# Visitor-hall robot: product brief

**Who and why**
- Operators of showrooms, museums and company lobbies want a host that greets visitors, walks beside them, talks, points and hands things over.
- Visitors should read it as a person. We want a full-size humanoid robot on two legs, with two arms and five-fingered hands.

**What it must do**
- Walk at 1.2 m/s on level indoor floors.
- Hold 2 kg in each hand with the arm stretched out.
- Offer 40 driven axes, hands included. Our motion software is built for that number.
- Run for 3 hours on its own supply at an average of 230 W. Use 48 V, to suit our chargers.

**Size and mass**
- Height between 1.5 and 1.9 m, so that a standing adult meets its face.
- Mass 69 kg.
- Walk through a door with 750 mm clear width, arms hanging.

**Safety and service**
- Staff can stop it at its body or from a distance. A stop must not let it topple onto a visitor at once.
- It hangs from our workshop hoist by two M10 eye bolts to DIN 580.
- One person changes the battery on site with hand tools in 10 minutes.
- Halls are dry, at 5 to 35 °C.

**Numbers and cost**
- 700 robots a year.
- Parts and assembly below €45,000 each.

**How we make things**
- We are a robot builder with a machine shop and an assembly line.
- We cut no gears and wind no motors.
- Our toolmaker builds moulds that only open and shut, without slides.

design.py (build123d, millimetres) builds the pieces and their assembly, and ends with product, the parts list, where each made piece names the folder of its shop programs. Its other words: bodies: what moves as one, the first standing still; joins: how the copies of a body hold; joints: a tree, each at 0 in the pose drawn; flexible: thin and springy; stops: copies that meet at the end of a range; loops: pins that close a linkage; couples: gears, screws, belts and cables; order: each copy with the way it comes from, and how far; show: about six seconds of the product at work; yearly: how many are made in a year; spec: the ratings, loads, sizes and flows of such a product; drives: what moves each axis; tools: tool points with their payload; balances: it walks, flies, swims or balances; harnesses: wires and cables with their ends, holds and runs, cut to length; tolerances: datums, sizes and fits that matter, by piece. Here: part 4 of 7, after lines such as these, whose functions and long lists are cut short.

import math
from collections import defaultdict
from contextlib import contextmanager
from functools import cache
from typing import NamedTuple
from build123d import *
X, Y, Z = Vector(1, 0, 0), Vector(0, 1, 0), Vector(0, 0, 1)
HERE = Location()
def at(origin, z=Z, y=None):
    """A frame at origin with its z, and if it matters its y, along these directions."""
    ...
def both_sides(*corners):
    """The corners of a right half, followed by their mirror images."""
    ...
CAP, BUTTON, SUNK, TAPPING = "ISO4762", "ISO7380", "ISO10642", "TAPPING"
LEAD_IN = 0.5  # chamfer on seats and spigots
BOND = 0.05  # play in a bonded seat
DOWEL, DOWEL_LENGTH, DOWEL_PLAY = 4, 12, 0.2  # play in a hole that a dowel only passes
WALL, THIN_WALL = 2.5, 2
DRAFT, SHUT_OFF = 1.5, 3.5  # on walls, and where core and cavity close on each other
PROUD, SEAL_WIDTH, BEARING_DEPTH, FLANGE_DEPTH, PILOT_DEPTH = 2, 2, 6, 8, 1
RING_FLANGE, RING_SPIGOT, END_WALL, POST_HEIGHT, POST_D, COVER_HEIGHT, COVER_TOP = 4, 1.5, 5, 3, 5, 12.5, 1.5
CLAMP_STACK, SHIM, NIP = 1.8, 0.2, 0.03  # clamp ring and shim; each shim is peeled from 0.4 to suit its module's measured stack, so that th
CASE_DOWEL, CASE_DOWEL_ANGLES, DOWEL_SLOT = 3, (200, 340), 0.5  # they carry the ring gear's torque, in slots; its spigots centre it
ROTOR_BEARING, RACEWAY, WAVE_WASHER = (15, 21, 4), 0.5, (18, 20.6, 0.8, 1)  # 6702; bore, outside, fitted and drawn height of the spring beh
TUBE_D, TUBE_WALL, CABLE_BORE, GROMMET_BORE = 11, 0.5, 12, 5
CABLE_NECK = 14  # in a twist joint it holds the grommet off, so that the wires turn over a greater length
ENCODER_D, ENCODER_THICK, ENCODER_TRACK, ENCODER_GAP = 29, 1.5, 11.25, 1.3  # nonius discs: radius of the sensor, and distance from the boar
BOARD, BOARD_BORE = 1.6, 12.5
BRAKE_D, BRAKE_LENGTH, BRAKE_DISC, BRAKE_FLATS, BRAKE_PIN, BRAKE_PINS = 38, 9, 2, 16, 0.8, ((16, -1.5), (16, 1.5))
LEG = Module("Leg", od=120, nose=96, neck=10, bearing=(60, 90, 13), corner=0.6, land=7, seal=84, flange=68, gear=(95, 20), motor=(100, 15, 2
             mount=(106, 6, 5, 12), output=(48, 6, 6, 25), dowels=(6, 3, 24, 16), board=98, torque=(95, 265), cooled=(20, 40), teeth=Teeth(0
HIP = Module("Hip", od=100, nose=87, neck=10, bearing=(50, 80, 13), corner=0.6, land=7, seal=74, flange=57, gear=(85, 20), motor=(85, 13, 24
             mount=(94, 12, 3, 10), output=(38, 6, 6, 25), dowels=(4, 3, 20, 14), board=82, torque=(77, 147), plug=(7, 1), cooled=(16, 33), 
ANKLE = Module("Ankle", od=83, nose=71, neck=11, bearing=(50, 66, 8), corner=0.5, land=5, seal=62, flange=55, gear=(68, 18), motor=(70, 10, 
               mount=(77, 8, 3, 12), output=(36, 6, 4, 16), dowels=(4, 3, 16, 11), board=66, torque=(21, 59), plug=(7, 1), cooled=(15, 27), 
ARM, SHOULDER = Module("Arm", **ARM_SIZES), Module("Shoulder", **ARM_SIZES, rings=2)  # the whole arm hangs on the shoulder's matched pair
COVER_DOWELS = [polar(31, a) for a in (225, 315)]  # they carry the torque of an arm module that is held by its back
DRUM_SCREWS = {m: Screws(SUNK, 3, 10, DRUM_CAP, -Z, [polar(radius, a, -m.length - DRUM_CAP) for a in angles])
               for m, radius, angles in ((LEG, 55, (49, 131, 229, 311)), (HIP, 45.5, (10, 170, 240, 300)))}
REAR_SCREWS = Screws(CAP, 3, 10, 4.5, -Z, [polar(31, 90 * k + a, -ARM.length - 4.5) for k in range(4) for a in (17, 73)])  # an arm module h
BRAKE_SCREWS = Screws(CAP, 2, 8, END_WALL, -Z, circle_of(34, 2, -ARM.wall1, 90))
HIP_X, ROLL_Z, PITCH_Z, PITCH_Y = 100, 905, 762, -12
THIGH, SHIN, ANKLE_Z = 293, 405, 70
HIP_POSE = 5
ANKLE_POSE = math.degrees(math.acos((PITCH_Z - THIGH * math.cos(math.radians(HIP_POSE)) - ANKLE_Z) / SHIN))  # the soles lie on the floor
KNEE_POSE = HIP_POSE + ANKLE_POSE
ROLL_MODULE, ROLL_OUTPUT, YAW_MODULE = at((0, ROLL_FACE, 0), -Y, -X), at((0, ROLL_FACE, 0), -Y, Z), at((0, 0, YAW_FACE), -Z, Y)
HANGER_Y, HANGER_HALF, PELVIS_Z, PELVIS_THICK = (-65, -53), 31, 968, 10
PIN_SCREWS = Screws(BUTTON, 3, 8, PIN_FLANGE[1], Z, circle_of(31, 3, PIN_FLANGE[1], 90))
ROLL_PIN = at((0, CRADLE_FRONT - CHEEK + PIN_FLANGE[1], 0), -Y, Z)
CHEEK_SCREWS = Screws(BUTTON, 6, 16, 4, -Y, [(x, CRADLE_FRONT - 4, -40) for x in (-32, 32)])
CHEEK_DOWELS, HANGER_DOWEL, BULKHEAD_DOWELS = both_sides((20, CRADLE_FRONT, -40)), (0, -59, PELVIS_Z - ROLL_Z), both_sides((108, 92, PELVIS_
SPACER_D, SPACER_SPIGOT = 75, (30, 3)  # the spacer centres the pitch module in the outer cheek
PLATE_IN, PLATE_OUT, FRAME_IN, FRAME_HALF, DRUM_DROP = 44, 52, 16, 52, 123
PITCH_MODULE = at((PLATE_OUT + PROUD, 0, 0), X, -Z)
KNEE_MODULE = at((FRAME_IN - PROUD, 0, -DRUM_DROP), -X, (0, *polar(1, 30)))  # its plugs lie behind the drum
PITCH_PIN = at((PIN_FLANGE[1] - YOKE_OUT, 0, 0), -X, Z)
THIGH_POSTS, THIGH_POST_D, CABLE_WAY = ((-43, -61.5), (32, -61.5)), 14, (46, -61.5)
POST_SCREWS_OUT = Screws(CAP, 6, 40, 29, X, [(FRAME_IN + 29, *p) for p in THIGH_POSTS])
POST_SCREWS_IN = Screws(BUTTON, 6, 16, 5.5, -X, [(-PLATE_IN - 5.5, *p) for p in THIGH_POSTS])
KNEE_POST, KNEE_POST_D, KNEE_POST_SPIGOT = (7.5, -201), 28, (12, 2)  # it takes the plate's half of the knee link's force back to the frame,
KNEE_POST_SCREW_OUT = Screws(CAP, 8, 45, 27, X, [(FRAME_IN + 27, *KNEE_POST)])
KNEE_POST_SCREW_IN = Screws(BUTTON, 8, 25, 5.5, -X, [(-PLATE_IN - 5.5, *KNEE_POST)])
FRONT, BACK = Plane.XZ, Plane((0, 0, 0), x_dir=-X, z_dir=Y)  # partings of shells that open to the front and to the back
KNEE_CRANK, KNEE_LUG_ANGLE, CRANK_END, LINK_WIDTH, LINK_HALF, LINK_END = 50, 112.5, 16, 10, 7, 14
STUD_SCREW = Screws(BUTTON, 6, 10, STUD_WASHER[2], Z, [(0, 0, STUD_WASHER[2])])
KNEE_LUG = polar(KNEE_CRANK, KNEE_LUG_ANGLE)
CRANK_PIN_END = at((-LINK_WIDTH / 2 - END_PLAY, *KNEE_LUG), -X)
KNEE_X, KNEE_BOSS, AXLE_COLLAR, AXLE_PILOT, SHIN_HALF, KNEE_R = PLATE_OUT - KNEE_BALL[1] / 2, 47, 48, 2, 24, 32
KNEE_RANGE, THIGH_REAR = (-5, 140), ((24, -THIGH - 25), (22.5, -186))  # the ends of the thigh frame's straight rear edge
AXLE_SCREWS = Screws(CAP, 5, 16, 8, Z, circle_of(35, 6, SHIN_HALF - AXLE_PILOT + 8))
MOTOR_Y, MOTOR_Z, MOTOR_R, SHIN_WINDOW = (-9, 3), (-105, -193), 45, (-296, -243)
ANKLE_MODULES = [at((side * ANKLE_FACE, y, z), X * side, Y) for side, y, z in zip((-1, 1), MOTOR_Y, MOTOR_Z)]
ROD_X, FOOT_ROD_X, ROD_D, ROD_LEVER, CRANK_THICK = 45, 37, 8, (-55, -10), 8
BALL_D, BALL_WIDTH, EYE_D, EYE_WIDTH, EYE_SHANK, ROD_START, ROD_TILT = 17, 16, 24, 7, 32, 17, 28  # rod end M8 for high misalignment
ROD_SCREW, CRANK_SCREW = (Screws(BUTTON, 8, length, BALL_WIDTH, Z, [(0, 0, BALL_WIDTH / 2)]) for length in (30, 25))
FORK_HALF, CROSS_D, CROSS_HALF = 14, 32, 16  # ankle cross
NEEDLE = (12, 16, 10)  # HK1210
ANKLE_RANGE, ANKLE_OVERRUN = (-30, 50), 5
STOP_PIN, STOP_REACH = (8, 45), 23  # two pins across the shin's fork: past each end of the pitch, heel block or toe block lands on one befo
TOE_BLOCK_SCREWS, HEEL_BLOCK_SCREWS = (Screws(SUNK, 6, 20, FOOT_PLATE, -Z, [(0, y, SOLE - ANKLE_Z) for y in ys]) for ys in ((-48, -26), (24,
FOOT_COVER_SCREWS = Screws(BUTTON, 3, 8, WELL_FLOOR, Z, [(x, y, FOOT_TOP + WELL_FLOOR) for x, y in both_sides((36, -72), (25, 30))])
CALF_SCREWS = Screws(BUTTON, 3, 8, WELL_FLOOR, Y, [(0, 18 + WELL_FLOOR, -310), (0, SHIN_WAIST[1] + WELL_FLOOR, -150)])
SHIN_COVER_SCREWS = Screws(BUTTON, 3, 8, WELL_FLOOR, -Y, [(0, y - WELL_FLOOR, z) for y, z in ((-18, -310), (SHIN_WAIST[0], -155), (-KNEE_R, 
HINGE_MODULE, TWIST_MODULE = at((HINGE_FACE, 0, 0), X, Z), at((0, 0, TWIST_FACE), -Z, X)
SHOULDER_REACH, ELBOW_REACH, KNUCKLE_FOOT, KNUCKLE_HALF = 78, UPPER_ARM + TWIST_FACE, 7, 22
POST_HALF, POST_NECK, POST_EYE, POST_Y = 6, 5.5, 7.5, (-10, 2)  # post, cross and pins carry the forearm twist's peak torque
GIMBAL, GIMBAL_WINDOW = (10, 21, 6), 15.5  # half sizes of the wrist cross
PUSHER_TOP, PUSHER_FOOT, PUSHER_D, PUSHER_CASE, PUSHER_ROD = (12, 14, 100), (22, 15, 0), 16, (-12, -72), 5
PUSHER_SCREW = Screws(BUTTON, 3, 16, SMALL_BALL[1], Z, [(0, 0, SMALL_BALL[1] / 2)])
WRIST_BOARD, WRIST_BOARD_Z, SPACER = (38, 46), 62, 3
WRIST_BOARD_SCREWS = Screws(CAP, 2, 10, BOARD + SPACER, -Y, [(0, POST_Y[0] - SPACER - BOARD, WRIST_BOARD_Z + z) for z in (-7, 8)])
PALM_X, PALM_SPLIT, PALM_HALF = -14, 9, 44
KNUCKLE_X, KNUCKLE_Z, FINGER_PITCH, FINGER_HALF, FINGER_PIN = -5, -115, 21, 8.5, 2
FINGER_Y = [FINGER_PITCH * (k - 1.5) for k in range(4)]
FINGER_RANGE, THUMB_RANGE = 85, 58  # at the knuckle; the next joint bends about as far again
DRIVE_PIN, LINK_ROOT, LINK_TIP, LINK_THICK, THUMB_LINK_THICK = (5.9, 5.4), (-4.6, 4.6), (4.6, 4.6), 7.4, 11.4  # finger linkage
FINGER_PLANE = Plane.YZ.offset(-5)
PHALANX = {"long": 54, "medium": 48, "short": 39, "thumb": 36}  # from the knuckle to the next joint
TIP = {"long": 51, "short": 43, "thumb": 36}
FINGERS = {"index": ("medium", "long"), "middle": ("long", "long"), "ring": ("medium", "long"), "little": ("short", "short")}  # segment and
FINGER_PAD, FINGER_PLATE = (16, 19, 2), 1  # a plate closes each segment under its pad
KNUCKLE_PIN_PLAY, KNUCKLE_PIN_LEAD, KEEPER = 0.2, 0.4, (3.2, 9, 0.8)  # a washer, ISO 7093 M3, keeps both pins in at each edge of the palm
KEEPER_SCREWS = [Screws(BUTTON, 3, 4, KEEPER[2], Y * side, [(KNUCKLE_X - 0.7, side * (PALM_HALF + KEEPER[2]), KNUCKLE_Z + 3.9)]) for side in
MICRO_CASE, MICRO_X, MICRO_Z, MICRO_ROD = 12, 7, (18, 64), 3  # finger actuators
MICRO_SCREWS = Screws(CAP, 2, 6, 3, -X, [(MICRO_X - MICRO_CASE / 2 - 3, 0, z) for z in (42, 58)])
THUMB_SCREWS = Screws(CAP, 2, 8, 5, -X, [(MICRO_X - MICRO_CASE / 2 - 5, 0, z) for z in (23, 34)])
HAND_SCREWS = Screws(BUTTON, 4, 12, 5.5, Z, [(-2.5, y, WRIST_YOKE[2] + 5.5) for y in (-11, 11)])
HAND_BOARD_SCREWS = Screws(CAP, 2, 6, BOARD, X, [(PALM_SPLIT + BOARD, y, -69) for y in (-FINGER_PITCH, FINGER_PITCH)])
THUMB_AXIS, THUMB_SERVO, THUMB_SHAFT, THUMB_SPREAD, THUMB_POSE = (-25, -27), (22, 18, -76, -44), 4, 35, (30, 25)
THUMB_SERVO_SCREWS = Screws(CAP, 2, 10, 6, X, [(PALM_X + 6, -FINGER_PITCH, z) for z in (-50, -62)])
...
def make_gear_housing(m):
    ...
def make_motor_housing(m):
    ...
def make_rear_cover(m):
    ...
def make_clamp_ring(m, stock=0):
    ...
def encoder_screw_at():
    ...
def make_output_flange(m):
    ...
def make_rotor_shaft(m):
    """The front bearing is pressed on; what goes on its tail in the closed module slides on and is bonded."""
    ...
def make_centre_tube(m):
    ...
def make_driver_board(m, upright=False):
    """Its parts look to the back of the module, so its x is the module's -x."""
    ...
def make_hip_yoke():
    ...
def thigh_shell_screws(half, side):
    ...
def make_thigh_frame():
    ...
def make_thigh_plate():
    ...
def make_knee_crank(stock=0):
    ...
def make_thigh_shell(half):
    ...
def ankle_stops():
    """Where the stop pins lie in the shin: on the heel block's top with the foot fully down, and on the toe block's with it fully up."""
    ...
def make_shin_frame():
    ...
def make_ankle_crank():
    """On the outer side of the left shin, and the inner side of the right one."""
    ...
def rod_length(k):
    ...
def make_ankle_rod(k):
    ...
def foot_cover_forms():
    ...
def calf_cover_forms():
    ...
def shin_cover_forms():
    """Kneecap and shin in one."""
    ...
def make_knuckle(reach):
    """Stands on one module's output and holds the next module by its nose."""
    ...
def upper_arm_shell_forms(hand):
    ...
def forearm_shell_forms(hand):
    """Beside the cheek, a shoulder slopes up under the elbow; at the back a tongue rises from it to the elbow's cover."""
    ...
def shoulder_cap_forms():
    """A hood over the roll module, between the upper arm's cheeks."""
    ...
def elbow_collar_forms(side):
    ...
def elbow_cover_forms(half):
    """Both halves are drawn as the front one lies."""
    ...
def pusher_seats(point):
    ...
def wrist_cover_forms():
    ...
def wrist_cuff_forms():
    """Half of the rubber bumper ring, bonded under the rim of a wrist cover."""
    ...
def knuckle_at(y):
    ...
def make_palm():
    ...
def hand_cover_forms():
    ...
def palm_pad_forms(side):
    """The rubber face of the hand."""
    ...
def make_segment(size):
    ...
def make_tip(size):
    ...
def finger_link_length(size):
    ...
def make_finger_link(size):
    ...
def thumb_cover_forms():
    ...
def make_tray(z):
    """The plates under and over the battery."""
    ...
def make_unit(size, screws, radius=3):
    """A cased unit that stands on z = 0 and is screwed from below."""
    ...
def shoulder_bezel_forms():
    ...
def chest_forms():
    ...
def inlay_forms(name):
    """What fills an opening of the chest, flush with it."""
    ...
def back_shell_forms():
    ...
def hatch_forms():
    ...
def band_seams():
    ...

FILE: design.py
@cache
def pelvis_band_forms(way):
    rows, plane = (BAND_BACK, BACK.offset(BAND_Y)) if way > 0 else (BAND_FRONT, FRONT.offset(-BAND_Y))
    with BuildPart() as outside:
        loft(sections(rows, plane, count=10, lean=1))
        if way < 0:  # its seams and the camera pod
            add(band_seams(), mode=Mode.SUBTRACT)
            pad("y", -60, POD_Y, outline(*POD), taper=3)
        wells(BAND_SCREWS[way])
    with BuildPart() as room:
        loft(sections(rows, plane, WALL, count=10, lean=1))
        if way < 0:
            pad("y", -59, POD_Y + WALL, Sketch([Face(outline(*POD).face().outer_wire().offset_2d(-WALL))]), taper=3)
            pad("y", POD_Y + 4, POD_Y - 1, rect(-POD_WINDOW[0], *POD_WINDOW, 6))
        else:
            pad("y", 100, 150, rect(-PANEL_WINDOW[0], *PANEL_WINDOW, 6))
        well_walls(BAND_SCREWS[way])
    return outside.part, room.part


def make_pod_window():
    half, low, high = POD_WINDOW
    with BuildPart() as window:
        pad("y", POD_Y, POD_Y + 2, rect(INLAY_GAP - half, half - INLAY_GAP, low + INLAY_GAP, high - INLAY_GAP, 6))
    return window.part


# ---------------------------------------------------------------- neck and head


@cache
def neck_collar_forms():
    def hood(wall):
        rows = [(z - wall * (0 < k < 3) + (k == 3) * bool(wall), a - wall, b - wall) for k, (z, a, b) in enumerate(COLLAR_ROWS)]
        return [Plane.XY.offset(z) * oval(a + 0.5, b).face() for z, a, b in rows]

    with BuildPart() as outside:
        loft(hood(0), ruled=True)
        wells(COLLAR_FIXING)
    with BuildPart() as room:
        loft(hood(THIN_WALL), ruled=True)
        well_walls(COLLAR_FIXING)
    return outside.part, room.part


@cache
def neck_cup_forms():
    with BuildPart() as outside:
        turned((0, NECK_Z), (60, NECK_Z, -3), (64, NECK_Z + 16, -6), (90, NECK_Z + 32, -14), (92, NOD_Z + 3), (0, NOD_Z + 3))
        pocket("z", NECK_Z, NECK_Z + 3, disc(HORN_D + 2 * INLAY_GAP))
    with BuildPart() as room:
        turned((0, NECK_Z + THIN_WALL), (56.5, NECK_Z + THIN_WALL, -1), (60, NECK_Z + 17, -8), (86, NECK_Z + 33, -12), (88, NOD_Z + 3), (0, NOD_Z + 3))
        pad("x", -60, 60, outline(*both_sides((11, NOD_Z - 8, 3), (13, NOD_Z + 4))))  # the driver reaches the nod servo's screws through these
    return outside.part, room.part


def make_neck_fork():
    low, inner = NECK_Z + THIN_WALL, SERVO_HALF + 1
    with BuildPart() as fork:
        pad("z", low, low + 7, outline(*both_sides((12, -22, 8), (inner, -12, 4), (inner, -7), (inner + 6, -7), (inner + 6, 7), (inner, 7), (inner, 12, 4), (12, 22, 8))))
        pad("z", NECK_Z, low, disc(HORN_D))  # passes the cup, so that the screws clamp metal only
        for side in (1, -1):
            pad("x", side * inner, side * (inner + 6), outline(*both_sides((7, low), (7, low + 18, 10), (13, NOD_Z - 10, 10), (13, NOD_Z + 13, 12.5))))
            clear(NOD_SCREWS, Rot(0, 0, 90 - 90 * side))
        pocket("z", NECK_Z, low + 7, disc(CABLE_BORE + 4))
        clear(NECK_SCREWS)
    return fork.part


def make_head_plate():
    with BuildPart() as plate:
        pad("z", HEAD_PLATE_Z, HEAD_PLATE_Z + HEAD_PLATE, outline(*both_sides((32, -62, 6), (48, -25, 10), (48, 45, 10), (28, 74, 6))) - rect(-16, 16, 20, 36, 6) - disc(4, *HEAD_PILLARS))
        clear(HEAD_PLATE_SCREWS)
        tap(ANGLE_SCREWS, HEAD_ANGLE_AT, through=HEAD_PLATE)
        tap(BOX_SCREWS, MICROPHONE_AT, through=HEAD_PLATE)
        tap(CHIN_SCREWS, through=HEAD_PLATE)
        tap(SKULL_SCREWS)
    return plate.part


def make_crown_plate():
    with BuildPart() as plate:
        pad("z", CROWN_PLATE_Z, CROWN_PLATE_Z + 4, outline(*both_sides((36, -88, 6), (46, -28, 10), (46, 33, 6))))
        clear(PILLAR_SCREWS)
        clear(LIDAR_SCREWS, LIDAR_AT)
        clear(CAMERA_SCREWS, DISPLAY_AT)
    return plate.part


def cheek_seams():
    (x0, z0), (x1, z1) = CHEEK_SEAM
    with BuildPart() as floor:
        loft(sections(FACE, FRONT.offset(-HEAD_Y), GROOVE[1], (False, True), count=22, lean=0))
    return groove(Sketch() + [outline(*[(side * x, z) for x, z in ((x0, z0), (x0 + GROOVE[0], z0), (x1 + GROOVE[0], z1), (x1, z1))]) for side in (1, -1)], 0, floor.part)


def visor_field(gap=0):
    """The part of the head that the visor takes; the visor itself stays a bond line inside."""
    with BuildPart() as field:
        pad("x", -90, 90, outline(*[(y, z + gap, *r) for y, z, *r in VISOR_SIDE], (VISOR_SIDE[-1][0], 1700), (VISOR_SIDE[0][0], 1700)))
    return field.part


@cache
def head_shell_forms(way):
    """The face opens to the front and the skull to the back; the visor is let into both."""
    rows, plane = (SKULL, BACK.offset(HEAD_Y)) if way > 0 else (FACE, FRONT.offset(-HEAD_Y))
    with BuildPart() as outside:
        loft(sections(rows, plane, count=22, lean=0))
        if way > 0:
            wells(SKULL_SCREWS)
        else:
            add(visor_field(), mode=Mode.SUBTRACT)
            add(cheek_seams(), mode=Mode.SUBTRACT)
    with BuildPart() as room:
        loft(sections(rows, plane, WALL, (False, True), count=22, lean=0))
        pad("x", -100, 100, disc(EAR_HOLE, (HEAD_Y, EAR_Z)) + outline(*JAW, (JAW[-1][0], NOD_Z), (JAW[0][0], NOD_Z)))
        if way > 0:
            add(visor_field())
            well_walls(SKULL_SCREWS)
        else:
            bosses(FACE_SCREWS)
    return outside.part, room.part


@cache
def visor_forms():
    """Drawn as it lies in its mould."""
    back, forms = Location(VISOR_PLANE).inverse(), []
    for wall in (0, WALL):
        with BuildPart() as form:
            loft(sections(FACE, Plane(back * Location(FRONT.offset(-HEAD_Y))), wall, (False, True), count=22, behind=SKULL, lean=0))
            split(bisect_by=Plane.XY.offset(-8), keep=Keep.TOP)
        forms.append(form.part)
    with BuildPart() as room:
        pad("z", -9, 110, rect(-100, 100, -40, 260))
        add(visor_field(BOND).moved(back), mode=Mode.SUBTRACT)
        add(forms[1])
    return forms[0], room.part


@cache
def side_guard_forms(side):
    """A raised plate from the cheek over the ear, bonded to the face."""
    forms = []
    for rise in (GUARD, INLAY_GAP):
        with BuildPart() as form:
            loft(sections(FACE, FRONT.offset(-HEAD_Y).shift_origin((side * rise, HEAD_Y, 0)), count=22, behind=SKULL, lean=0))
            if rise == GUARD:
                pad("x", side * GUARD_X, side * 90, outline(*GUARD_SIDE), Mode.INTERSECT, SHUT_OFF)
        forms.append(form.part)
    return forms


@cache
def chin_pan_forms():
    """Closes the head from below, and shows where the jaw is cut away."""
    bowl = lambda wall: sections(CHIN_FRONT, FRONT.offset(-HEAD_Y), wall, (True, False), count=6, behind=CHIN_BACK, lean=0)
    with BuildPart() as outside:
        loft(bowl(0))
        wells(CHIN_SCREWS)
    with BuildPart() as room:
        loft(bowl(THIN_WALL))
        pad("z", CHIN_FRONT[0][0] + THIN_WALL + 1, NOD_Z, rect(-CHIN_WAY[0], CHIN_WAY[0], -CHIN_WAY[1], CHIN_WAY[1], CHIN_WAY[0] - 1), taper=SHUT_OFF)
        pad("y", 66, 100, outline(*both_sides((33, HEAD_PLATE_Z - 5, 3), (37, HEAD_PLATE_Z + 20))))  # passes the skull's screws
        well_walls(CHIN_SCREWS)
    return outside.part, room.part

def make_ear_ring():
    with BuildPart() as ear:
        turned((CABLE_BORE + 4, -7), (EAR_HOLE - 2 * INLAY_GAP, -7, LEAD_IN), (EAR_HOLE - 2 * INLAY_GAP, 0), (EAR_D, 0), (EAR_D, 3, 1.5), (34, 3), (34, 1 - EAR_LAMP[1]), (CABLE_BORE + 4, 1 - EAR_LAMP[1]))
    return ear.part


def make_battery_dock():
    with BuildPart() as dock:
        add(make_unit(DOCK, DOCK_SCREWS, 2))
        for (d, length), places in ((DOCK_PIN, DOCK_PINS), (PILOT_PIN, PILOT_PINS)):
            turned((0, 0), (d, 0), (d, length, 0.2 * d), (0, length), places=[at((x, DOCK[1] / 2, z), Y) for x, z in places])
    return dock.part


def make_screwed_tie_mount():
    high = TIE_MOUNT[1]
    with BuildPart() as mount:
        pad("z", 0, ANCHOR_SCREW.grip, rect(-4, 4, -12, 4, 2))
        pad("x", -2, 2, rect(-4, 4, 0, high))
        pocket("x", -4, 4, rect(-1.6, 1.6, 1, high - 1.1))
        clear(ANCHOR_SCREW)
    return mount.part


def make_tie_mount():
    half, high = TIE_MOUNT[0] / 2, TIE_MOUNT[1]
    with BuildPart() as mount:
        pad("z", 0, 1, rect(-half, half, -half, half, 1.5))
        pad("x", -2, 2, rect(-4, 4, 0, high) - rect(-1.6, 1.6, 1, high - 1.1))
    return mount.part


# ---------------------------------------------------------------- sizes and hands of the pieces above


def make_leg_gear_housing():
    return make_gear_housing(LEG)


def make_leg_motor_housing():
    return make_motor_housing(LEG)


def make_leg_rear_cover():
    return make_rear_cover(LEG)


def make_leg_clamp_ring():
    return make_clamp_ring(LEG)


def make_leg_rotor_shaft():
    return make_rotor_shaft(LEG)


def make_leg_centre_tube():
    return make_centre_tube(LEG)


def make_leg_driver_board():
    return make_driver_board(LEG)


def make_leg_output_flange():
    return make_output_flange(LEG)


def make_hip_gear_housing():
    return make_gear_housing(HIP)


def make_hip_motor_housing():
    return make_motor_housing(HIP)


def make_hip_rear_cover():
    return make_rear_cover(HIP)


def make_hip_clamp_ring():
    return make_clamp_ring(HIP)


def make_hip_rotor_shaft():
    return make_rotor_shaft(HIP)


def make_hip_centre_tube():
    return make_centre_tube(HIP)


def make_hip_driver_board():
    return make_driver_board(HIP)


def make_hip_output_flange():
    return make_output_flange(HIP)


def make_ankle_gear_housing():
    return make_gear_housing(ANKLE)


def make_ankle_motor_housing():
    return make_motor_housing(ANKLE)


def make_ankle_rear_cover():
    return make_rear_cover(ANKLE)


def make_ankle_clamp_ring():
    return make_clamp_ring(ANKLE)


def make_ankle_rotor_shaft():
    return make_rotor_shaft(ANKLE)


def make_ankle_centre_tube():
    return make_centre_tube(ANKLE)


def make_ankle_driver_board():
    return make_driver_board(ANKLE)


def make_arm_gear_housing():
    return make_gear_housing(ARM)


def make_shoulder_gear_housing():
    return make_gear_housing(SHOULDER)


def make_shoulder_centre_tube():
    return make_centre_tube(SHOULDER)


def make_arm_motor_housing():
    return make_motor_housing(ARM)


def make_arm_rear_cover():
    return make_rear_cover(ARM)


def make_arm_clamp_ring():
    return make_clamp_ring(ARM)


def make_arm_rotor_shaft():
    return make_rotor_shaft(ARM)


def make_arm_centre_tube():
    return make_centre_tube(ARM)


def make_arm_driver_board():
    return make_driver_board(ARM)


def make_ankle_output_flange():
    return make_output_flange(ANKLE)


def make_small_output_flange():
    return make_output_flange(ARM)


def make_twist_driver_board():
    return make_driver_board(ARM, upright=True)


def make_left_hip_yoke():
    return make_hip_yoke()


def make_right_hip_yoke():
    return other_hand(make_hip_yoke())


def make_left_thigh_frame():
    return make_thigh_frame()


def make_right_thigh_frame():
    return other_hand(make_thigh_frame())


def make_left_thigh_plate():
    return make_thigh_plate()


def make_right_thigh_plate():
    return other_hand(make_thigh_plate())


def make_left_knee_crank():
    return make_knee_crank()


def make_right_knee_crank():
    return other_hand(make_knee_crank())


def make_left_thigh_front_shell():
    return make_thigh_shell("front")


def make_right_thigh_front_shell():
    return other_hand(make_thigh_shell("front"))


def make_left_thigh_back_shell():
    return make_thigh_shell("back")


def make_right_thigh_back_shell():
    return other_hand(make_thigh_shell("back"))


def make_left_shin_frame():
    return make_shin_frame()


def make_right_shin_frame():
    return other_hand(make_shin_frame())


def make_ankle_crank_a():
    return make_ankle_crank()


def make_ankle_crank_b():
    return other_hand(make_ankle_crank())


def make_long_ankle_rod():
    return make_ankle_rod(0)


def make_short_ankle_rod():
    return make_ankle_rod(1)


def make_foot_cover():
    return moulding(foot_cover_forms())


def make_calf_cover():
    return moulding(calf_cover_forms())


def make_shin_cover():
    return moulding(shin_cover_forms())


def make_shoulder_knuckle():
    return make_knuckle(SHOULDER_REACH)


def make_elbow_knuckle():
    return make_knuckle(ELBOW_REACH)


def make_upper_arm_shell_a():
    return moulding(upper_arm_shell_forms(1))


def make_upper_arm_shell_b():
    return moulding(upper_arm_shell_forms(-1))


def make_shoulder_cap():
    return moulding(shoulder_cap_forms())


def make_outer_elbow_collar():
    return moulding(elbow_collar_forms(1))


def make_inner_elbow_collar():
    return moulding(elbow_collar_forms(-1))


def make_wrist_cover():
    return moulding(wrist_cover_forms())


def make_wrist_cuff():
    return moulding(wrist_cuff_forms())


def make_left_palm():
    return make_palm()


def make_right_palm():
    return other_hand(make_palm())


def make_hand_cover():
    return moulding(hand_cover_forms())


def make_knuckle_pin():
    with BuildPart() as pin:
        ring(FINGER_PIN, 0, KNUCKLE_PIN_PLAY, 2 * PALM_HALF - KNUCKLE_PIN_PLAY, KNUCKLE_PIN_LEAD)
    return pin.part


def make_battery_tray():
    return make_tray(TRAY_Z)


def make_board_shelf():
    return make_tray(SHELF_Z)


def make_chest():
    return moulding(chest_forms())


def make_back_shell():
    return moulding(back_shell_forms())


def make_hatch():
    return moulding(hatch_forms())


def make_camera_window():
    return moulding(inlay_forms("camera window"))


def make_speaker_grille():
    return moulding(inlay_forms("speaker grille"))


def make_left_light_strip():
    return moulding(inlay_forms("left strip"))


def make_right_light_strip():
    return moulding(inlay_forms("right strip"))


def make_front_pelvis_band():
    return moulding(pelvis_band_forms(-1))


def make_back_pelvis_band():
    return moulding(pelvis_band_forms(1))


def make_shoulder_bezel():
    return moulding(shoulder_bezel_forms())


def make_neck_collar():
    return moulding(neck_collar_forms())


def make_neck_cup():
    return moulding(neck_cup_forms())


def make_face_shell():
    return moulding(head_shell_forms(-1))


def make_skull_shell():
    return moulding(head_shell_forms(1))


def make_chin_pan():
    return moulding(chin_pan_forms())


def make_right_side_guard():
    return moulding(side_guard_forms(-1))


def make_left_side_guard():
    return moulding(side_guard_forms(1))


def make_back_elbow_cover():
    return moulding(elbow_cover_forms("back"))


def make_front_elbow_cover():
    return moulding(elbow_cover_forms("front"))


def make_thumb_link():
    return make_finger_link("thumb")


def make_thumb_tip():
    return make_tip("thumb")


def make_thumb_segment():
    return make_segment("thumb")


def make_short_finger_link():
    return make_finger_link("short")


def make_short_finger_tip():
    return make_tip("short")


def make_short_finger_segment():
    return make_segment("short")


def make_medium_finger_link():
    return make_finger_link("medium")


def make_medium_finger_segment():
    return make_segment("medium")


def make_long_finger_link():
    return make_finger_link("long")


def make_long_finger_tip():
    return make_tip("long")


def make_long_finger_segment():
    return make_segment("long")


def make_right_palm_pad():
    return moulding(palm_pad_forms(-1))


def make_left_palm_pad():
    return moulding(palm_pad_forms(1))


def make_thumb_cover():
    return moulding(thumb_cover_forms())


def make_forearm_shell_b():
    return moulding(forearm_shell_forms(-1))


def make_forearm_shell_a():
    return moulding(forearm_shell_forms(1))


def make_visor():
    return moulding(visor_forms())


def make_ear_light():
    return make_ring(20, 33.6, 2)


# ================================================================ putting it together

PLACES, BODIES, FRAMES = defaultdict(list), defaultdict(list, torso=[]), {"torso": HERE}
JOINS, JOINTS, STOPS, LOOPS, COUPLES, DRIVES, TOOLS, ORDER, HARNESSES = [], [], [], [], [], [], [], [], []
BENCH = [ORDER]  # the lists of steps that are being built, innermost last
MODULES, MARKS = {}, {}  # copies that the wiring refers to


def listed(vector):
    return [round(v, 12) for v in vector]


def join(how, base, *others):
    JOINS.extend([other, base, how] for other in others)


@contextmanager
def group(name):
    """Steps that are done aside; the group is put in place as "@name"."""
    BENCH.append([])
    yield "@" + name
    steps = BENCH.pop()
    BENCH[-1].append({"group": name, "steps": steps})


class Link:
    """One body. Places are given as on the left side; a link of the right side mirrors them."""

    def __init__(self, name, side=1, prefix=""):
        self.name, self.side, self.prefix = name, side, prefix

    def place(self, where):
        plane = Plane(where)
        if self.side < 0:
            o, x, z = plane.origin, plane.x_dir, plane.z_dir
            plane = Plane((-o.X, o.Y, o.Z), x_dir=(x.X, -x.Y, -x.Z), z_dir=(-z.X, z.Y, z.Z))
        return FRAMES[self.name] * Location(plane)

    def point(self, point, frame=HERE):
        return listed(self.place(frame * Pos(Vector(point))).position)

    def way(self, way, frame=HERE):
        return listed(Plane(self.place(frame * at((0, 0, 0), way))).z_dir)

    def handed(self, piece):
        return (self.prefix + piece).capitalize()

    def add(self, piece, where=HERE, flip=False):
        """A copy; flip turns a piece that is symmetric about its xz plane round for the right side."""
        PLACES[piece].append(self.place(where) * Rot(0, 0, 180 if flip and self.side < 0 else 0))
        BODIES[self.name].append(f"{piece}-{len(PLACES[piece])}")
        return BODIES[self.name][-1]

    def step(self, copies, way=None, travel=60, frame=HERE):
        BENCH[-1].append({"put": list(copies)} | ({"from": self.way(way, frame), "travel": travel} if way is not None else {}))

    def put(self, piece, way=None, travel=60, where=HERE, flip=False):
        """A copy and its step: it comes from that way, in the link's frame."""
        copy = self.add(piece, where, flip)
        self.step([copy], way, travel)
        return copy

    def screw(self, screws, frame=HERE, deep=8):
        names = {CAP: "Cap screw M", BUTTON: "Button screw M", SUNK: "Countersunk screw M", TAPPING: "Tapping screw "}
        copies = [self.add(f"{names[screws.kind]}{screws.d}x{screws.length}", seat) for seat in seats(screws, frame)]
        self.step(copies, screws.way, screws.length + deep, frame)
        return copies[-1]

    def ease_in(self, piece, *moves):
        """Puts a piece by several moves, which are listed from its place outward."""
        BENCH[-1].append({"put": [self.add(piece)], "path": [listed(Vector(self.point(move)) - Vector(self.point((0, 0, 0)))) for move in moves]})

    def fasten(self, piece, way, screws, travel=60, where=HERE, flip=False):
        copy = self.put(piece, way, travel, where, flip)
        self.screw(screws, where)
        return copy

    def joint(self, name, body, origin, axis, limits=None, pose=0, kind="hinge", frame=None):
        """The next link, turned by pose about the axis (or lying in frame); limits count from the straight robot."""
        child = Link(self.prefix + body, self.side, self.prefix)
        FRAMES[child.name] = self.place(Pos(Vector(origin)) * Location((0, 0, 0), tuple(axis), pose) if frame is None else frame)
        sense = 1 if kind == "slide" else self.side
        JOINTS.append({"name": self.prefix + name, "type": kind, "on": self.name, "moves": child.name, "at": self.point(origin), "axis": self.way(axis * sense)})
        if limits:
            JOINTS[-1]["range"] = [round(limit - pose, 2) for limit in limits]
        child.by = self.prefix + name
        return child

    def loop(self, other, point, axis, **more):
        LOOPS.append({"between": [self.name, other.name], "at": self.point(point), "axis": self.way(axis), **more})

    def drive(self, by, rated, peak, speed, **more):
        DRIVES.append({"joint": self.by, "by": list(by), "rated": rated, "peak": peak, "speed": speed, **more})

    def seen_from(self, other, where):
        """A place on another link, in this link's frame."""
        return Link("torso", self.side).place(FRAMES[self.name].inverse() * other.place(where))

    def bearing(self, piece, where, seat, turning, way, travel=30):
        """A bearing, pressed into seat unless it floats, its inner ring on the turning link; gives that ring."""
        outer, inner = self.add(piece + " outer ring", where), turning.add(piece + " inner ring", turning.seen_from(self, where))
        self.step([outer, inner], way, travel, where)
        if seat:
            join("press", seat, outer)
        return inner


def build_module(m, name, fixed, where, output, upright=False, clocked=None, hung=False, riding=False):
    """Builds one module aside. Its housing lies at where on the fixed link; clocked turns its output on the other link.
    hung: it is held by its back; riding: its housing is on the link that its joint moves."""
    nose, face, m = m, where, ARM if m is SHOULDER else m  # behind its second bearing, the shoulder's is an arm module
    where, name, size, own, small = face * Pos(0, 0, m.gear0 - nose.gear0), fixed.prefix + name, m.name + " ", nose.name + " ", "Small " if m is ARM else m.name + " "
    spinning = lambda part: fixed.joint(*2 * [name.removeprefix(fixed.prefix) + part], where.position, Plane(where).z_dir, frame=where)
    rotor = spinning(" rotor")
    out = Pos(output.seen_from(fixed, face).position) * Location((0, 0, 0), tuple((where if clocked is None else clocked).orientation))
    depth = lambda d, frame=where: frame * Pos(0, 0, -d)
    step = lambda copies, way=-Z, travel=m.length: fixed.step(copies, way, travel, where)
    parts = ("circular spline", "flexspline", "wave generator") if m.brake else ("ring gear", "output ring", "sun gear")
    dowels = lambda points, d: [fixed.add(f"Dowel {CASE_DOWEL}x{DOWEL_LENGTH}", depth(d + DOWEL_LENGTH / 2) * Pos(*p)) for p in points]
    sense = round(Vector(JOINTS[-1]["axis"]).dot(Vector(next(j["axis"] for j in JOINTS if j["name"] == output.by)))) * (-1 if riding else 1)
    with group(name + " module") as module:
        step([housing := fixed.add(own + "gear housing", face)], None)
        races = [fixed.bearing(small + "output bearing", depth(BEARING_DEPTH + k * m.bearing[2], face), housing, output, -Z) for k in range(1, nose.rings + 1)]
        step([seal := fixed.add(small + "output seal", depth(PROUD + SEAL_WIDTH, face))], Z)
        step([flange := output.add(small + "output flange", out)], Z)
        step(pins := dowels(m.case_dowels, m.gear1 - RING_FLANGE / 2))
        step([fixed.add(size + "bearing shim", depth(m.gear0 + SHIM - NIP))])
        step([fixed.add(size + "clamp ring", where)])
        gears = [fixed.add(size + parts[0], where), output.add(own + parts[1], out), rotor.add(size + parts[2])]
        geared = lambda follower, leader, ratio, *pair: COUPLES.append({"follows": follower.by, "drive": leader.by, "ratio": round(ratio, 3), "between": list(pair), "unit": True})
        if m.teeth:
            carrier = spinning(" carrier")
            gears.append(carrier.add(size + "planet carrier"))
            geared(carrier, output, sense * m.teeth.carrier_ratio, gears[3], gears[1])
            geared(rotor, carrier, m.ratio / m.teeth.carrier_ratio, gears[2], gears[3])
        else:
            geared(rotor, output, sense * m.ratio, gears[2], gears[1])
        step(gears)
        with group(name + " rotor") as aside:
            step([shaft := rotor.add(size + "rotor shaft")], None)
            front = fixed.bearing("Rotor bearing", depth(m.coil0), None, rotor, Z)
            step([magnets := rotor.add(size + "rotor")])
        step([aside])
        join("glue", gears[0], front.replace("inner", "outer"))
        with group(name + " motor") as motor:
            step([case := fixed.add(size + "motor housing", where)], None)
            step([fixed.add("Wave washer", depth(m.wall0 + ROTOR_BEARING[2]))], Z)
            rear = fixed.bearing("Rotor bearing", depth(m.shoulder + ROTOR_BEARING[2]), None, rotor, Z, m.length)
            if m.brake:
                step([brake := fixed.add("Brake body", where), lining := rotor.add("Brake disc", Pos(0, 0, BRAKE_LENGTH - m.wall0 - 1.1 - BRAKE_DISC))], Z)
                fixed.screw(BRAKE_SCREWS, where)
                join("glue", shaft, lining)  # only its hub is bonded on; the lining floats on the hub
            step([stator := fixed.add(size + "stator", where)], Z)
        step([motor])
        step([rotor_disc := rotor.add("Rotor encoder magnet", Pos(0, 0, ENCODER_GAP - m.board0))])
        step([tube := output.add(own + "centre tube", out)])
        if m.cooled:
            step([gap_pad := fixed.add(size + "gap pad", where)])
            join("glue", case, gap_pad)
        step([board := fixed.add("Twist driver board" if upright else size + "driver board", depth(m.board0) * Rot(0, 180, 0))])
        fixed.screw(m.posts, where)
        over_board = output.seen_from(fixed, depth(m.board0 + BOARD + ENCODER_GAP))
        step([output.add("Output encoder magnet", over_board)])
        step([output.add("Set screw M2x3", over_board * encoder_screw_at())], -Y, 8)
        if hung:
            step(cover_pins := dowels(COVER_DOWELS, m.cover0))
            join("press", case, *cover_pins)
        step([cover := fixed.add(size + "rear cover", where)])
        fixed.screw(m.case, where)
        step([bush := fixed.add("Cable neck" if upright else "Tube bush", depth(m.length))])
        if grip := upright and fixed.add("Cable grommet", depth(m.length + CABLE_NECK)):
            step([grip])
            join("press", bush, grip)
    join("press", housing, seal, *pins)
    join("press", races[0], flange)
    for race in races:
        join("press", race, gears[1])
    join("press", shaft, front, gears[2])
    join("glue", shaft, magnets, rear, rotor_disc)
    join("glue", tube, flange)  # the bond cures with the rear bush in place
    join("glue", cover, bush)
    join("glue", case, stator)
    join("solder", board, stator, *([brake] if m.brake else []))
    MODULES[name] = {"group": module, "motor": (stator, magnets), "board": board, "grommet": grip, "flange": flange, "size": m, "link": fixed, "where": where, "output": output, "out": out}
    return MODULES[name]


def mount_module(m, name, fixed, where, output, travel=60, **how):
    """Builds a module, pushes its nose into the link and screws it on."""
    module = build_module(m, name, fixed, where, output, **how)
    fixed.step([module["group"]], -Z, travel, where)
    fixed.screw(m.mount, where)
    return module


def output_dowels(module, limb, longer=0):
    """Pressed into a limb, they reach through the module's output flange into its reducer."""
    m, link, out = module["size"], module["output"], module["out"]
    link.step(dowels := [link.add(f"Dowel {m.dowel}x{m.dowel_length + longer}", out * Pos(x, y, -m.dowel_depth)) for x, y, _ in m.dowels], Z, m.dowel_length + longer + 10, out)
    join("press", limb, *dowels)


def dowelled(module, piece, way, where=HERE, flip=False):
    """The limb for a module's output: it gets its dowels at the press, and is then put in place."""
    link = module["output"]
    with group(link.name + " dowels") as aside:
        output_dowels(module, limb := link.put(piece, where=where, flip=flip))
    link.step([aside], way)
    return limb


def bolt_output(module, extra=0):
    return module["output"].screw(module["size"].output_screws(extra), module["out"])


def dowel(link, holder, points, way, frame=HERE):
    """Dowels across a flat joint, pressed in from that way through the holder."""
    link.step(pins := [link.add(f"Dowel {DOWEL}x{DOWEL_LENGTH}", frame * at(Vector(p) - way * DOWEL_LENGTH / 2, way)) for p in points], way, 25, frame)
    join("press", holder, *pins)


def build_hip(torso):
    """Roll module, cradle, yaw module and yoke on the bulkhead; gives the yoke's link."""
    centre = Pos(HIP_X, 0, ROLL_Z)
    cradle = torso.joint("hip roll", "hip cradle", centre.position, -Y, (-38, 38))
    yoke = cradle.joint("hip yaw", "hip yoke", (0, 0, 0), Z, (-75, 75), frame=Pos(0, PITCH_Y, PITCH_Z - ROLL_Z))
    roll = mount_module(HIP, "hip roll", torso, centre * ROLL_MODULE, cradle, clocked=ROLL_OUTPUT)
    dowelled(roll, "Hip cradle", -Y)
    bolt_output(roll)
    yaw = mount_module(HIP, "hip yaw", cradle, YAW_MODULE, yoke, travel=120)
    MARKS[yoke.name] = dowelled(yaw, yoke.handed("hip yoke"), -Z)
    bolt_output(yaw)
    with group(torso.prefix + "hip hanger") as hanger:
        cheek = cradle.put("Cradle cheek")
        pin = cradle.fasten("Hip pin", -Y, PIN_SCREWS, where=ROLL_PIN)
        with group(torso.prefix + "hanger bearing") as eye:
            race = torso.bearing("Hip pin bearing", centre * at((0, HANGER_Y[0], 0), Y), torso.put("Hip hanger", where=centre), cradle, -Z)
        torso.step([eye], Y)
    cradle.step([hanger], -Y)
    dowel(cradle, cheek, CHEEK_DOWELS, -Y)
    cradle.screw(CHEEK_SCREWS)
    join("glue", pin, race)
    cradle.drive(roll["motor"], *HIP.torque, 300)
    yoke.drive(yaw["motor"], *HIP.torque, 300)
    return yoke


def needle(link, seat, origin, way):
    """A needle bearing from origin along way, pressed in from that side."""
    join("press", seat, link.put("Needle bearing", way, 20, at(origin, way)))


def build_foot(cross, foot):
    with group(foot.name) as built:
        MARKS[cross.name] = cross.put("Ankle cross", where=at((0, 0, 0), Y, Z))
        for piece, way in (("Toe block", -Y), ("Heel block", Y)):
            with group(foot.prefix + piece.lower()) as aside:
                block = foot.put(piece)
                needle(foot, block, way * (CROSS_HALF + NEEDLE[2]), -way)
                if piece == "Toe block":
                    join("press", block, foot.put("Foot shaft", X, where=at((0, *ROD_LEVER), X)))
            foot.step([aside], way)
        with group(foot.prefix + "foot plate") as aside:
            plate = foot.put("Foot plate")
            foot.fasten("Foot cover", Z, FOOT_COVER_SCREWS)
        foot.step([aside], -Z)
        foot.screw(TOE_BLOCK_SCREWS)
        foot.screw(HEEL_BLOCK_SCREWS)
        join("glue", plate, foot.put("Sole", -Z))
    return built


def build_ankle_rod(k, shin, crank, foot):
    """Crank, rod and foot make a parallelogram with the shin while the foot doesn't roll."""
    side, name = (-1, 1)[k], ("inner", "outer")[k] + " ankle rod"
    top, low = (at((side * x, *ROD_LEVER), X * side) for x in (ROD_X, FOOT_ROD_X))
    up = (top.position - crank.seen_from(foot, low).position).normalized()
    rod = crank.joint(name, name, top.position, up, kind="ball", frame=at(top.position, up, up.cross(X)))
    JOINTS[-1]["range"] = {"tilt": [-ROD_TILT, ROD_TILT], "lean": [-90, 90], "turn": [-ROD_TILT, ROD_TILT]}  # it turns freely about its bolt
    with group(rod.name) as built:
        rod.put(("Long", "Short")[k] + " ankle rod")
        for end, link, ball in ((HERE, crank, top), (Pos(0, 0, -rod_length(k)) * Rot(180, 0, 0), foot, low)):
            rod.step([rod.add("Lock nut M8", end * Pos(0, 0, -EYE_SHANK - 4))], Z, 30, end)
            rod.step([rod.add("Rod end", end), link.add("Rod end ball", ball)], Z, 30, end)
    shin.step([built], X * side)
    crank.screw(CRANK_SCREW, top)
    foot.screw(ROD_SCREW, low)
    rod.loop(foot, (0, 0, -rod_length(k)), X, type="ball")


def build_shin(shin):
    cross = shin.joint("ankle pitch", "ankle cross", (0, 0, -SHIN), -X, ANKLE_RANGE, ANKLE_POSE)
    foot = cross.joint("ankle roll", "foot", (0, 0, 0), Y, (-25, 25))
    with group(shin.name) as built:
        frame = MARKS[shin.name] = shin.put(shin.handed("shin frame"))
        for way in (X, -X):
            needle(shin, frame, way * FORK_HALF - Z * SHIN, way)
            MARKS[shin.prefix + "axle", way.X] = shin.fasten("Knee axle", way, AXLE_SCREWS, where=at((0, 0, 0), way, Z))
        shin.step(pins := [shin.add("Hardened pin 8x45", at((-STOP_PIN[1] / 2, *p), X)) for p in ankle_stops()], X)
        join("press", frame, *pins)
        foot.step([build_foot(cross, foot)], -Z)
        join("press", MARKS[cross.name], cross.put("Hardened pin 12x48", X, where=at((-SHIN_HALF, 0, 0), X)))
        for k, (where, link, other) in enumerate(zip(ANKLE_MODULES, (cross, foot), (foot, cross))):
            name = ("upper", "lower")[k] + " ankle"
            crank = shin.joint(name + " crank", name + " crank", (0, MOTOR_Y[k], MOTOR_Z[k]), -X, pose=ANKLE_POSE)
            module = mount_module(ANKLE, name, shin, where, crank, travel=80)
            dowelled(module, "Ankle crank " + "AB"[(k == 0) == (shin.side > 0)], X * (-1, 1)[k])
            bolt_output(module)
            build_ankle_rod(k, shin, crank, foot)
            lever = 2 * (1 if link is cross else FOOT_ROD_X / math.hypot(*ROD_LEVER))  # both motors share each move
            link.drive(module["motor"], *(int(t * lever) for t in ANKLE.torque), 350, **{"with": other.by})
    return built


def build_leg(yoke):
    thigh = yoke.joint("hip pitch", "thigh", (0, 0, 0), -X, (-50, 110), HIP_POSE)
    shin = thigh.joint("knee", "shin", (0, 0, -THIGH), X, KNEE_RANGE, KNEE_POSE)
    crank = thigh.joint("knee crank", "knee crank", (0, 0, -DRUM_DROP), X, pose=KNEE_POSE)
    link = crank.joint("knee link", "knee link", (0, *KNEE_LUG), X, pose=-KNEE_POSE)
    hung = Link(yoke.name, yoke.side, yoke.prefix)  # the pitch module rides in the thigh and holds on to the yoke
    hung.by = thigh.by
    with group(yoke.prefix + "leg") as leg:
        MARKS[thigh.name] = thigh.put(thigh.handed("thigh frame"))
        outer_ball = thigh.bearing("Knee bearing", at((KNEE_X, 0, -THIGH), X), MARKS[thigh.name], shin, -Z)
        pitch = mount_module(LEG, "hip pitch", thigh, PITCH_MODULE, hung, riding=True)
        join("press", pitch["flange"], yoke.put("Hip spacer", X, 30, PITCH_MODULE))
        knee = mount_module(LEG, "knee", thigh, KNEE_MODULE, crank)
        dowelled(knee, crank.handed("knee crank"), -X)
        bolt_output(knee)
        with group(yoke.prefix + "lower leg") as lower:
            shin.step([build_shin(shin)])
            with group(link.name) as aside:
                bar = link.put("Knee link")
                for z in (0, DRUM_DROP - THIGH):
                    join("press", bar, link.put("Link bush", X, 20, at((-LINK_WIDTH / 2, 0, z), X)))
            link.step([aside], Z)
            join("press", MARKS[shin.name], shin.put("Hardened pin 16x48", X, where=at((-SHIN_HALF, *KNEE_LUG), X)))
        thigh.step([lower], -X, 120)
        join("press", MARKS[shin.prefix + "axle", 1], outer_ball)
        crank.fasten("Stud washer", -X, STUD_SCREW, 20, CRANK_PIN_END)
        thigh.step([*[thigh.add("Thigh post", at((-PLATE_IN, *p), X)) for p in THIGH_POSTS], thigh.add("Knee post", at((-PLATE_IN, *KNEE_POST), X))], -X)
        thigh.screw(POST_SCREWS_OUT)
        thigh.screw(KNEE_POST_SCREW_OUT)
        with group(yoke.prefix + "thigh plate") as aside:
            MARKS[thigh.prefix + "thigh plate"] = thigh.put(thigh.handed("thigh plate"))
            race = thigh.bearing("Hip pin bearing", at((-PLATE_OUT, 0, 0), X), MARKS[thigh.prefix + "thigh plate"], yoke, -Z)
            inner_ball = thigh.bearing("Knee bearing", at((-KNEE_X, 0, -THIGH), -X), MARKS[thigh.prefix + "thigh plate"], shin, -Z)
        thigh.step([aside], -X)
        thigh.screw(POST_SCREWS_IN)
        thigh.screw(KNEE_POST_SCREW_IN)
        join("press", MARKS[shin.prefix + "axle", -1], inner_ball)
    BENCH[-1].append({"put": [leg], "path": [listed(Vector(yoke.way(-X)) * (SPACER_SPIGOT[1] + 1)), listed(-120 * Z)]})  # up into the yoke, then outward onto the spigot
    output_dowels(pitch, MARKS[yoke.name], longer=4)
    bolt_output(pitch, extra=5)
    join("glue", yoke.fasten("Hip pin", -X, PIN_SCREWS, 30, PITCH_PIN), race)
    link.loop(shin, (0, 0, DRUM_DROP - THIGH), X)
    STOPS.append({"joint": shin.by, "at": round(KNEE_RANGE[1] - KNEE_POSE, 2), "between": [MARKS[shin.name], MARKS[thigh.name]]})
    thigh.drive(pitch["motor"], *LEG.torque, 400)
    shin.drive(knee["motor"], *LEG.torque, 400)
    return thigh, shin


def cover_leg(thigh, shin):
    thigh.fasten("Drum cap", X, DRUM_SCREWS[LEG], 30, KNEE_MODULE)
    roll = MODULES[thigh.prefix + "hip roll"]
    roll["link"].fasten("Hip cap", Y, DRUM_SCREWS[HIP], 30, roll["where"])
    for half, way in (("front", -Y), ("back", Y)):
        thigh.put(thigh.handed(f"thigh {half} shell"), way, 120)
        for side in (1, -1):
            thigh.screw(thigh_shell_screws(half, side))
    shin.ease_in("Shin cover", (0, -22, -9), (0, -60, 0))
    shin.screw(SHIN_COVER_SCREWS)
    shin.fasten("Calf cover", Y, CALF_SCREWS, 80)

def turn_xz(point, angle):
    """A point (x, z) of a finger, after the finger has curled by angle."""
    v = Vector(point[0], 0, point[1]).rotate(Axis.Y, angle)
    return Vector(v.X, 0, v.Z)


def finger_pin(link, holder, point, length):
    join("press", holder, link.put(f"Hinge pin 2x{length}", Y, 25, at((point[0], -length / 2, point[1]), Y)))


def finger_drive(base, where, moving, pin, angle, case):
    """A micro actuator that pushes a pin of the moving link; gives its two copies."""
    name = moving.name.removeprefix(base.prefix) + " rod"
    head = where * Pos(0, 0, turn_xz(pin, angle).Z)
    rod = base.joint(name, name, (head * Pos(MICRO_X, 0, 20)).position, Plane(where).z_dir, kind="slide", frame=head)
    rod.loop(moving, (turn_xz(pin, angle).X, 0, 0), Y, type="slot", along=rod.way(X))
    return [base.add(case, where, flip=True), rod.add("Micro actuator rod", flip=True)]


def build_digit(base, name, where, sizes, reach, curl):
    """Segment, tip and crossed link, put together aside with their actuator, and screwed into the palm or the thumb's base."""
    thumb, length, bar = name == "thumb", PHALANX[sizes[0]], finger_link_length(sizes[0])
    near, far = ("Thumb " if thumb else f"{size.capitalize()} finger " for size in sizes)
    segment = base.joint(name, name, where.position, Y, (0, reach), curl)
    root, middle = turn_xz(LINK_ROOT, 0), turn_xz((0, -length), curl)
    span, crank = root - middle, math.hypot(*LINK_TIP)
    bend = math.degrees(math.atan2(span.X, span.Z) + math.acos((span.length**2 + crank**2 - bar**2) / (2 * span.length * crank)) - math.atan2(*LINK_TIP))
    tip = segment.joint(name + " tip", name + " tip", (0, 0, -length), Y, pose=bend - curl)
    up = span - turn_xz(LINK_TIP, bend)
    link = base.joint(name + " link", name + " link", where.position + root, Y, pose=math.degrees(math.atan2(up.X, up.Z)))
    link.loop(tip, (0, 0, -bar), Y)
    with group(segment.name) as built:
        end = tip.put(far + "tip", flip=True)
        link.put(near + "link", Z)
        finger_pin(tip, end, LINK_TIP, 15 if thumb else 11)
        first = segment.put(near + "segment", X, flip=True)
        finger_pin(segment, first, (0, -length), 20 if thumb else 16)
        base.step(actuator := finger_drive(base, where, segment, DRIVE_PIN, curl, "Thumb actuator" if thumb else "Finger actuator"), Z)
        finger_pin(segment, first, DRIVE_PIN, 16)
        belly, pad_z = at(FINGER_PLANE.origin, -X, Z), -length / 2 - 1
        join("glue", first, plate := segment.put("Thumb plate" if thumb else "Finger plate", -X, 6, belly * Pos(0, pad_z)))
        join("glue", plate, segment.put("Finger pad", -X, 6, belly * Pos(0, pad_z, FINGER_PLATE)))
        join("glue", end, tip.put("Fingertip pad", -X, 6, belly * Pos(0, -TIP[sizes[1]])))
    base.step([built], X)
    base.screw(THUMB_SCREWS if thumb else MICRO_SCREWS, where)
    segment.drive(actuator, 0.4, 0.64, 120)  # at the drive pin's shortest lever
    return actuator[0]


def build_thumb(hand):
    swing, curl = THUMB_POSE
    hub = Pos(*THUMB_AXIS, THUMB_SERVO[3] + 0.5) * Rot(0, 0, -90 - swing)
    base = hand.joint("thumb swing", "thumb base", hub.position, -Z, (0, 90), swing, frame=hub * THUMB_HUB_AT.inverse())
    servo = [hand.add("Thumb servo", Pos(*THUMB_AXIS)), base.add("Thumb servo shaft", base.seen_from(hand, Pos(*THUMB_AXIS) * Rot(0, 0, -swing)))]
    hand.step(servo, -X)
    hand.screw(THUMB_SERVO_SCREWS)
    join("glue", MARKS[hand.name], hand.put(hand.handed("palm pad"), -X, 40, flip=True))
    with group(base.name) as built:
        frame = base.put("Thumb base", flip=True)
        actuator = build_digit(base, "thumb", HERE, ("thumb", "thumb"), THUMB_RANGE, curl)
        for point in ((0, 0), LINK_ROOT):
            finger_pin(base, frame, point, 20)
        base.fasten("Thumb cover", X, THUMB_COVER_SCREWS, 30, flip=True)
    hand.step([built], Z)
    base.screw(THUMB_SET_SCREW, THUMB_HUB_AT)
    base.drive(servo, 0.4, 0.8, 120)
    MARKS[hand.prefix + "thumb"] = (base, servo[0], actuator)


def build_hand(hand, curl):
    with group(hand.name) as built:
        MARKS[hand.name] = hand.put(hand.handed("palm"))
        actuators = [build_digit(hand, name + " finger", knuckle_at(y), sizes, FINGER_RANGE, curl) for (name, sizes), y in zip(FINGERS.items(), FINGER_Y)]
        for x, z in ((0, 0), LINK_ROOT):
            hand.put("Knuckle pin", Y, 100, at((KNUCKLE_X + x, -PALM_HALF, KNUCKLE_Z + z), Y))
        for screws in KEEPER_SCREWS:
            hand.put("Keeper washer", screws.way, 10, seats(screws, down=screws.grip)[0])
            hand.screw(screws)
        build_thumb(hand)
        board = MARKS[hand.prefix + "hand board"] = hand.put("Hand board", X, where=at((PALM_SPLIT, 0, 0), X, Z))
        hand.screw(HAND_BOARD_SCREWS)
        join("solder", board, *actuators)
        hand.fasten("Wrist yoke", Z, HAND_SCREWS, flip=True)
    return built


def build_wrist(post, twisted, pitch, curl):
    cross = post.joint("wrist pitch", "wrist cross", (0, 0, 0), -X, (-45, 45), pitch)
    hand = cross.joint("wrist bend", "hand", (0, 0, 0), Y, (-30, 30))
    MARKS[post.name] = dowelled(twisted, "Wrist post", -Z)
    MARKS[post.prefix + "wrist screw"] = bolt_output(twisted, extra=4)
    post.step([post.add("Board spacer", seat) for seat in seats(WRIST_BOARD_SCREWS, down=WRIST_BOARD_SCREWS.grip)], -Y)
    join("glue", MARKS[post.name], post.put("Wrist gap pad", -Y, 20))
    MARKS[post.prefix + "wrist board"] = post.put("Wrist board", -Y, where=at((0, POST_Y[0] - SPACER, WRIST_BOARD_Z), -Y, Z))
    post.screw(WRIST_BOARD_SCREWS)
    gimbal = cross.put("Wrist cross", -Z)
    join("press", gimbal, cross.put("Dowel 8x20", X, 40, at((-GIMBAL[0], 0, 0), X)))
    hand.step([build_hand(hand, curl)], -Z)
    for way in (Y, -Y):
        join("press", gimbal, cross.put("Dowel 6x12", way, 20, at(way * GIMBAL_WINDOW, way)))
    for name, top, foot, link, other in zip(("outer", "inner"), pusher_seats(PUSHER_TOP), pusher_seats(PUSHER_FOOT), (cross, hand), (hand, cross)):
        span = top.position - post.seen_from(hand, foot).position
        case = post.joint(name + " wrist actuator", name + " wrist actuator", top.position, span.normalized(), (-35, 35), kind="ball", frame=at(top.position, span, span.cross(X)))
        rod = case.joint(name + " wrist rod", name + " wrist rod", (0, 0, PUSHER_CASE[1]), Z, kind="slide", frame=Pos(0, 0, -span.length))
        rod.loop(hand, (0, 0, 0), X, type="ball")
        post.step(unit := [case.add("Wrist actuator"), rod.add("Wrist actuator rod"), post.add("Wrist actuator ball", top), hand.add("Wrist actuator ball", foot)], Z, 40, top)
        post.screw(PUSHER_SCREW, top)
        hand.screw(PUSHER_SCREW, foot)
        lever = 2 * PUSHER_FOOT[link is cross] / 1000  # both actuators share each move
        link.drive(unit[:2], round(120 * lever, 1), round(200 * lever, 1), 120, **{"with": other.by})
        MARKS[case.name] = (case, unit[0])
    TOOLS.append({"on": MARKS[hand.name], "at": hand.point((PALM_X - 20, 0, -95)), "payload_kg": 2})
    return hand


def build_limb(knuckle, link, names, frame, link_frame, next_link, hung=TWIST_MODULE):
    """A hinge module in its knuckle, and on it a link with the module that twists the next part."""
    hinge = mount_module(ARM, names[0], knuckle, frame * HINGE_MODULE, link, clocked=link_frame * HINGE_MODULE)
    with group(link.name) as built:
        twist = build_module(ARM, names[1], link, link_frame * hung, next_link, upright=True, clocked=TWIST_MODULE, hung=True)
        link.step([twist["group"]])
        MARKS[link.name] = dowelled(hinge, "Arm link", Z, link_frame, flip=True)
        link.screw(REAR_SCREWS, twist["where"])
    link.step([built], X, 100, link_frame)
    bolt_output(hinge)
    for moving, module in ((link, hinge), (next_link, twist)):
        moving.drive(module["motor"], *ARM.torque, 180, brake=True)
    return twist
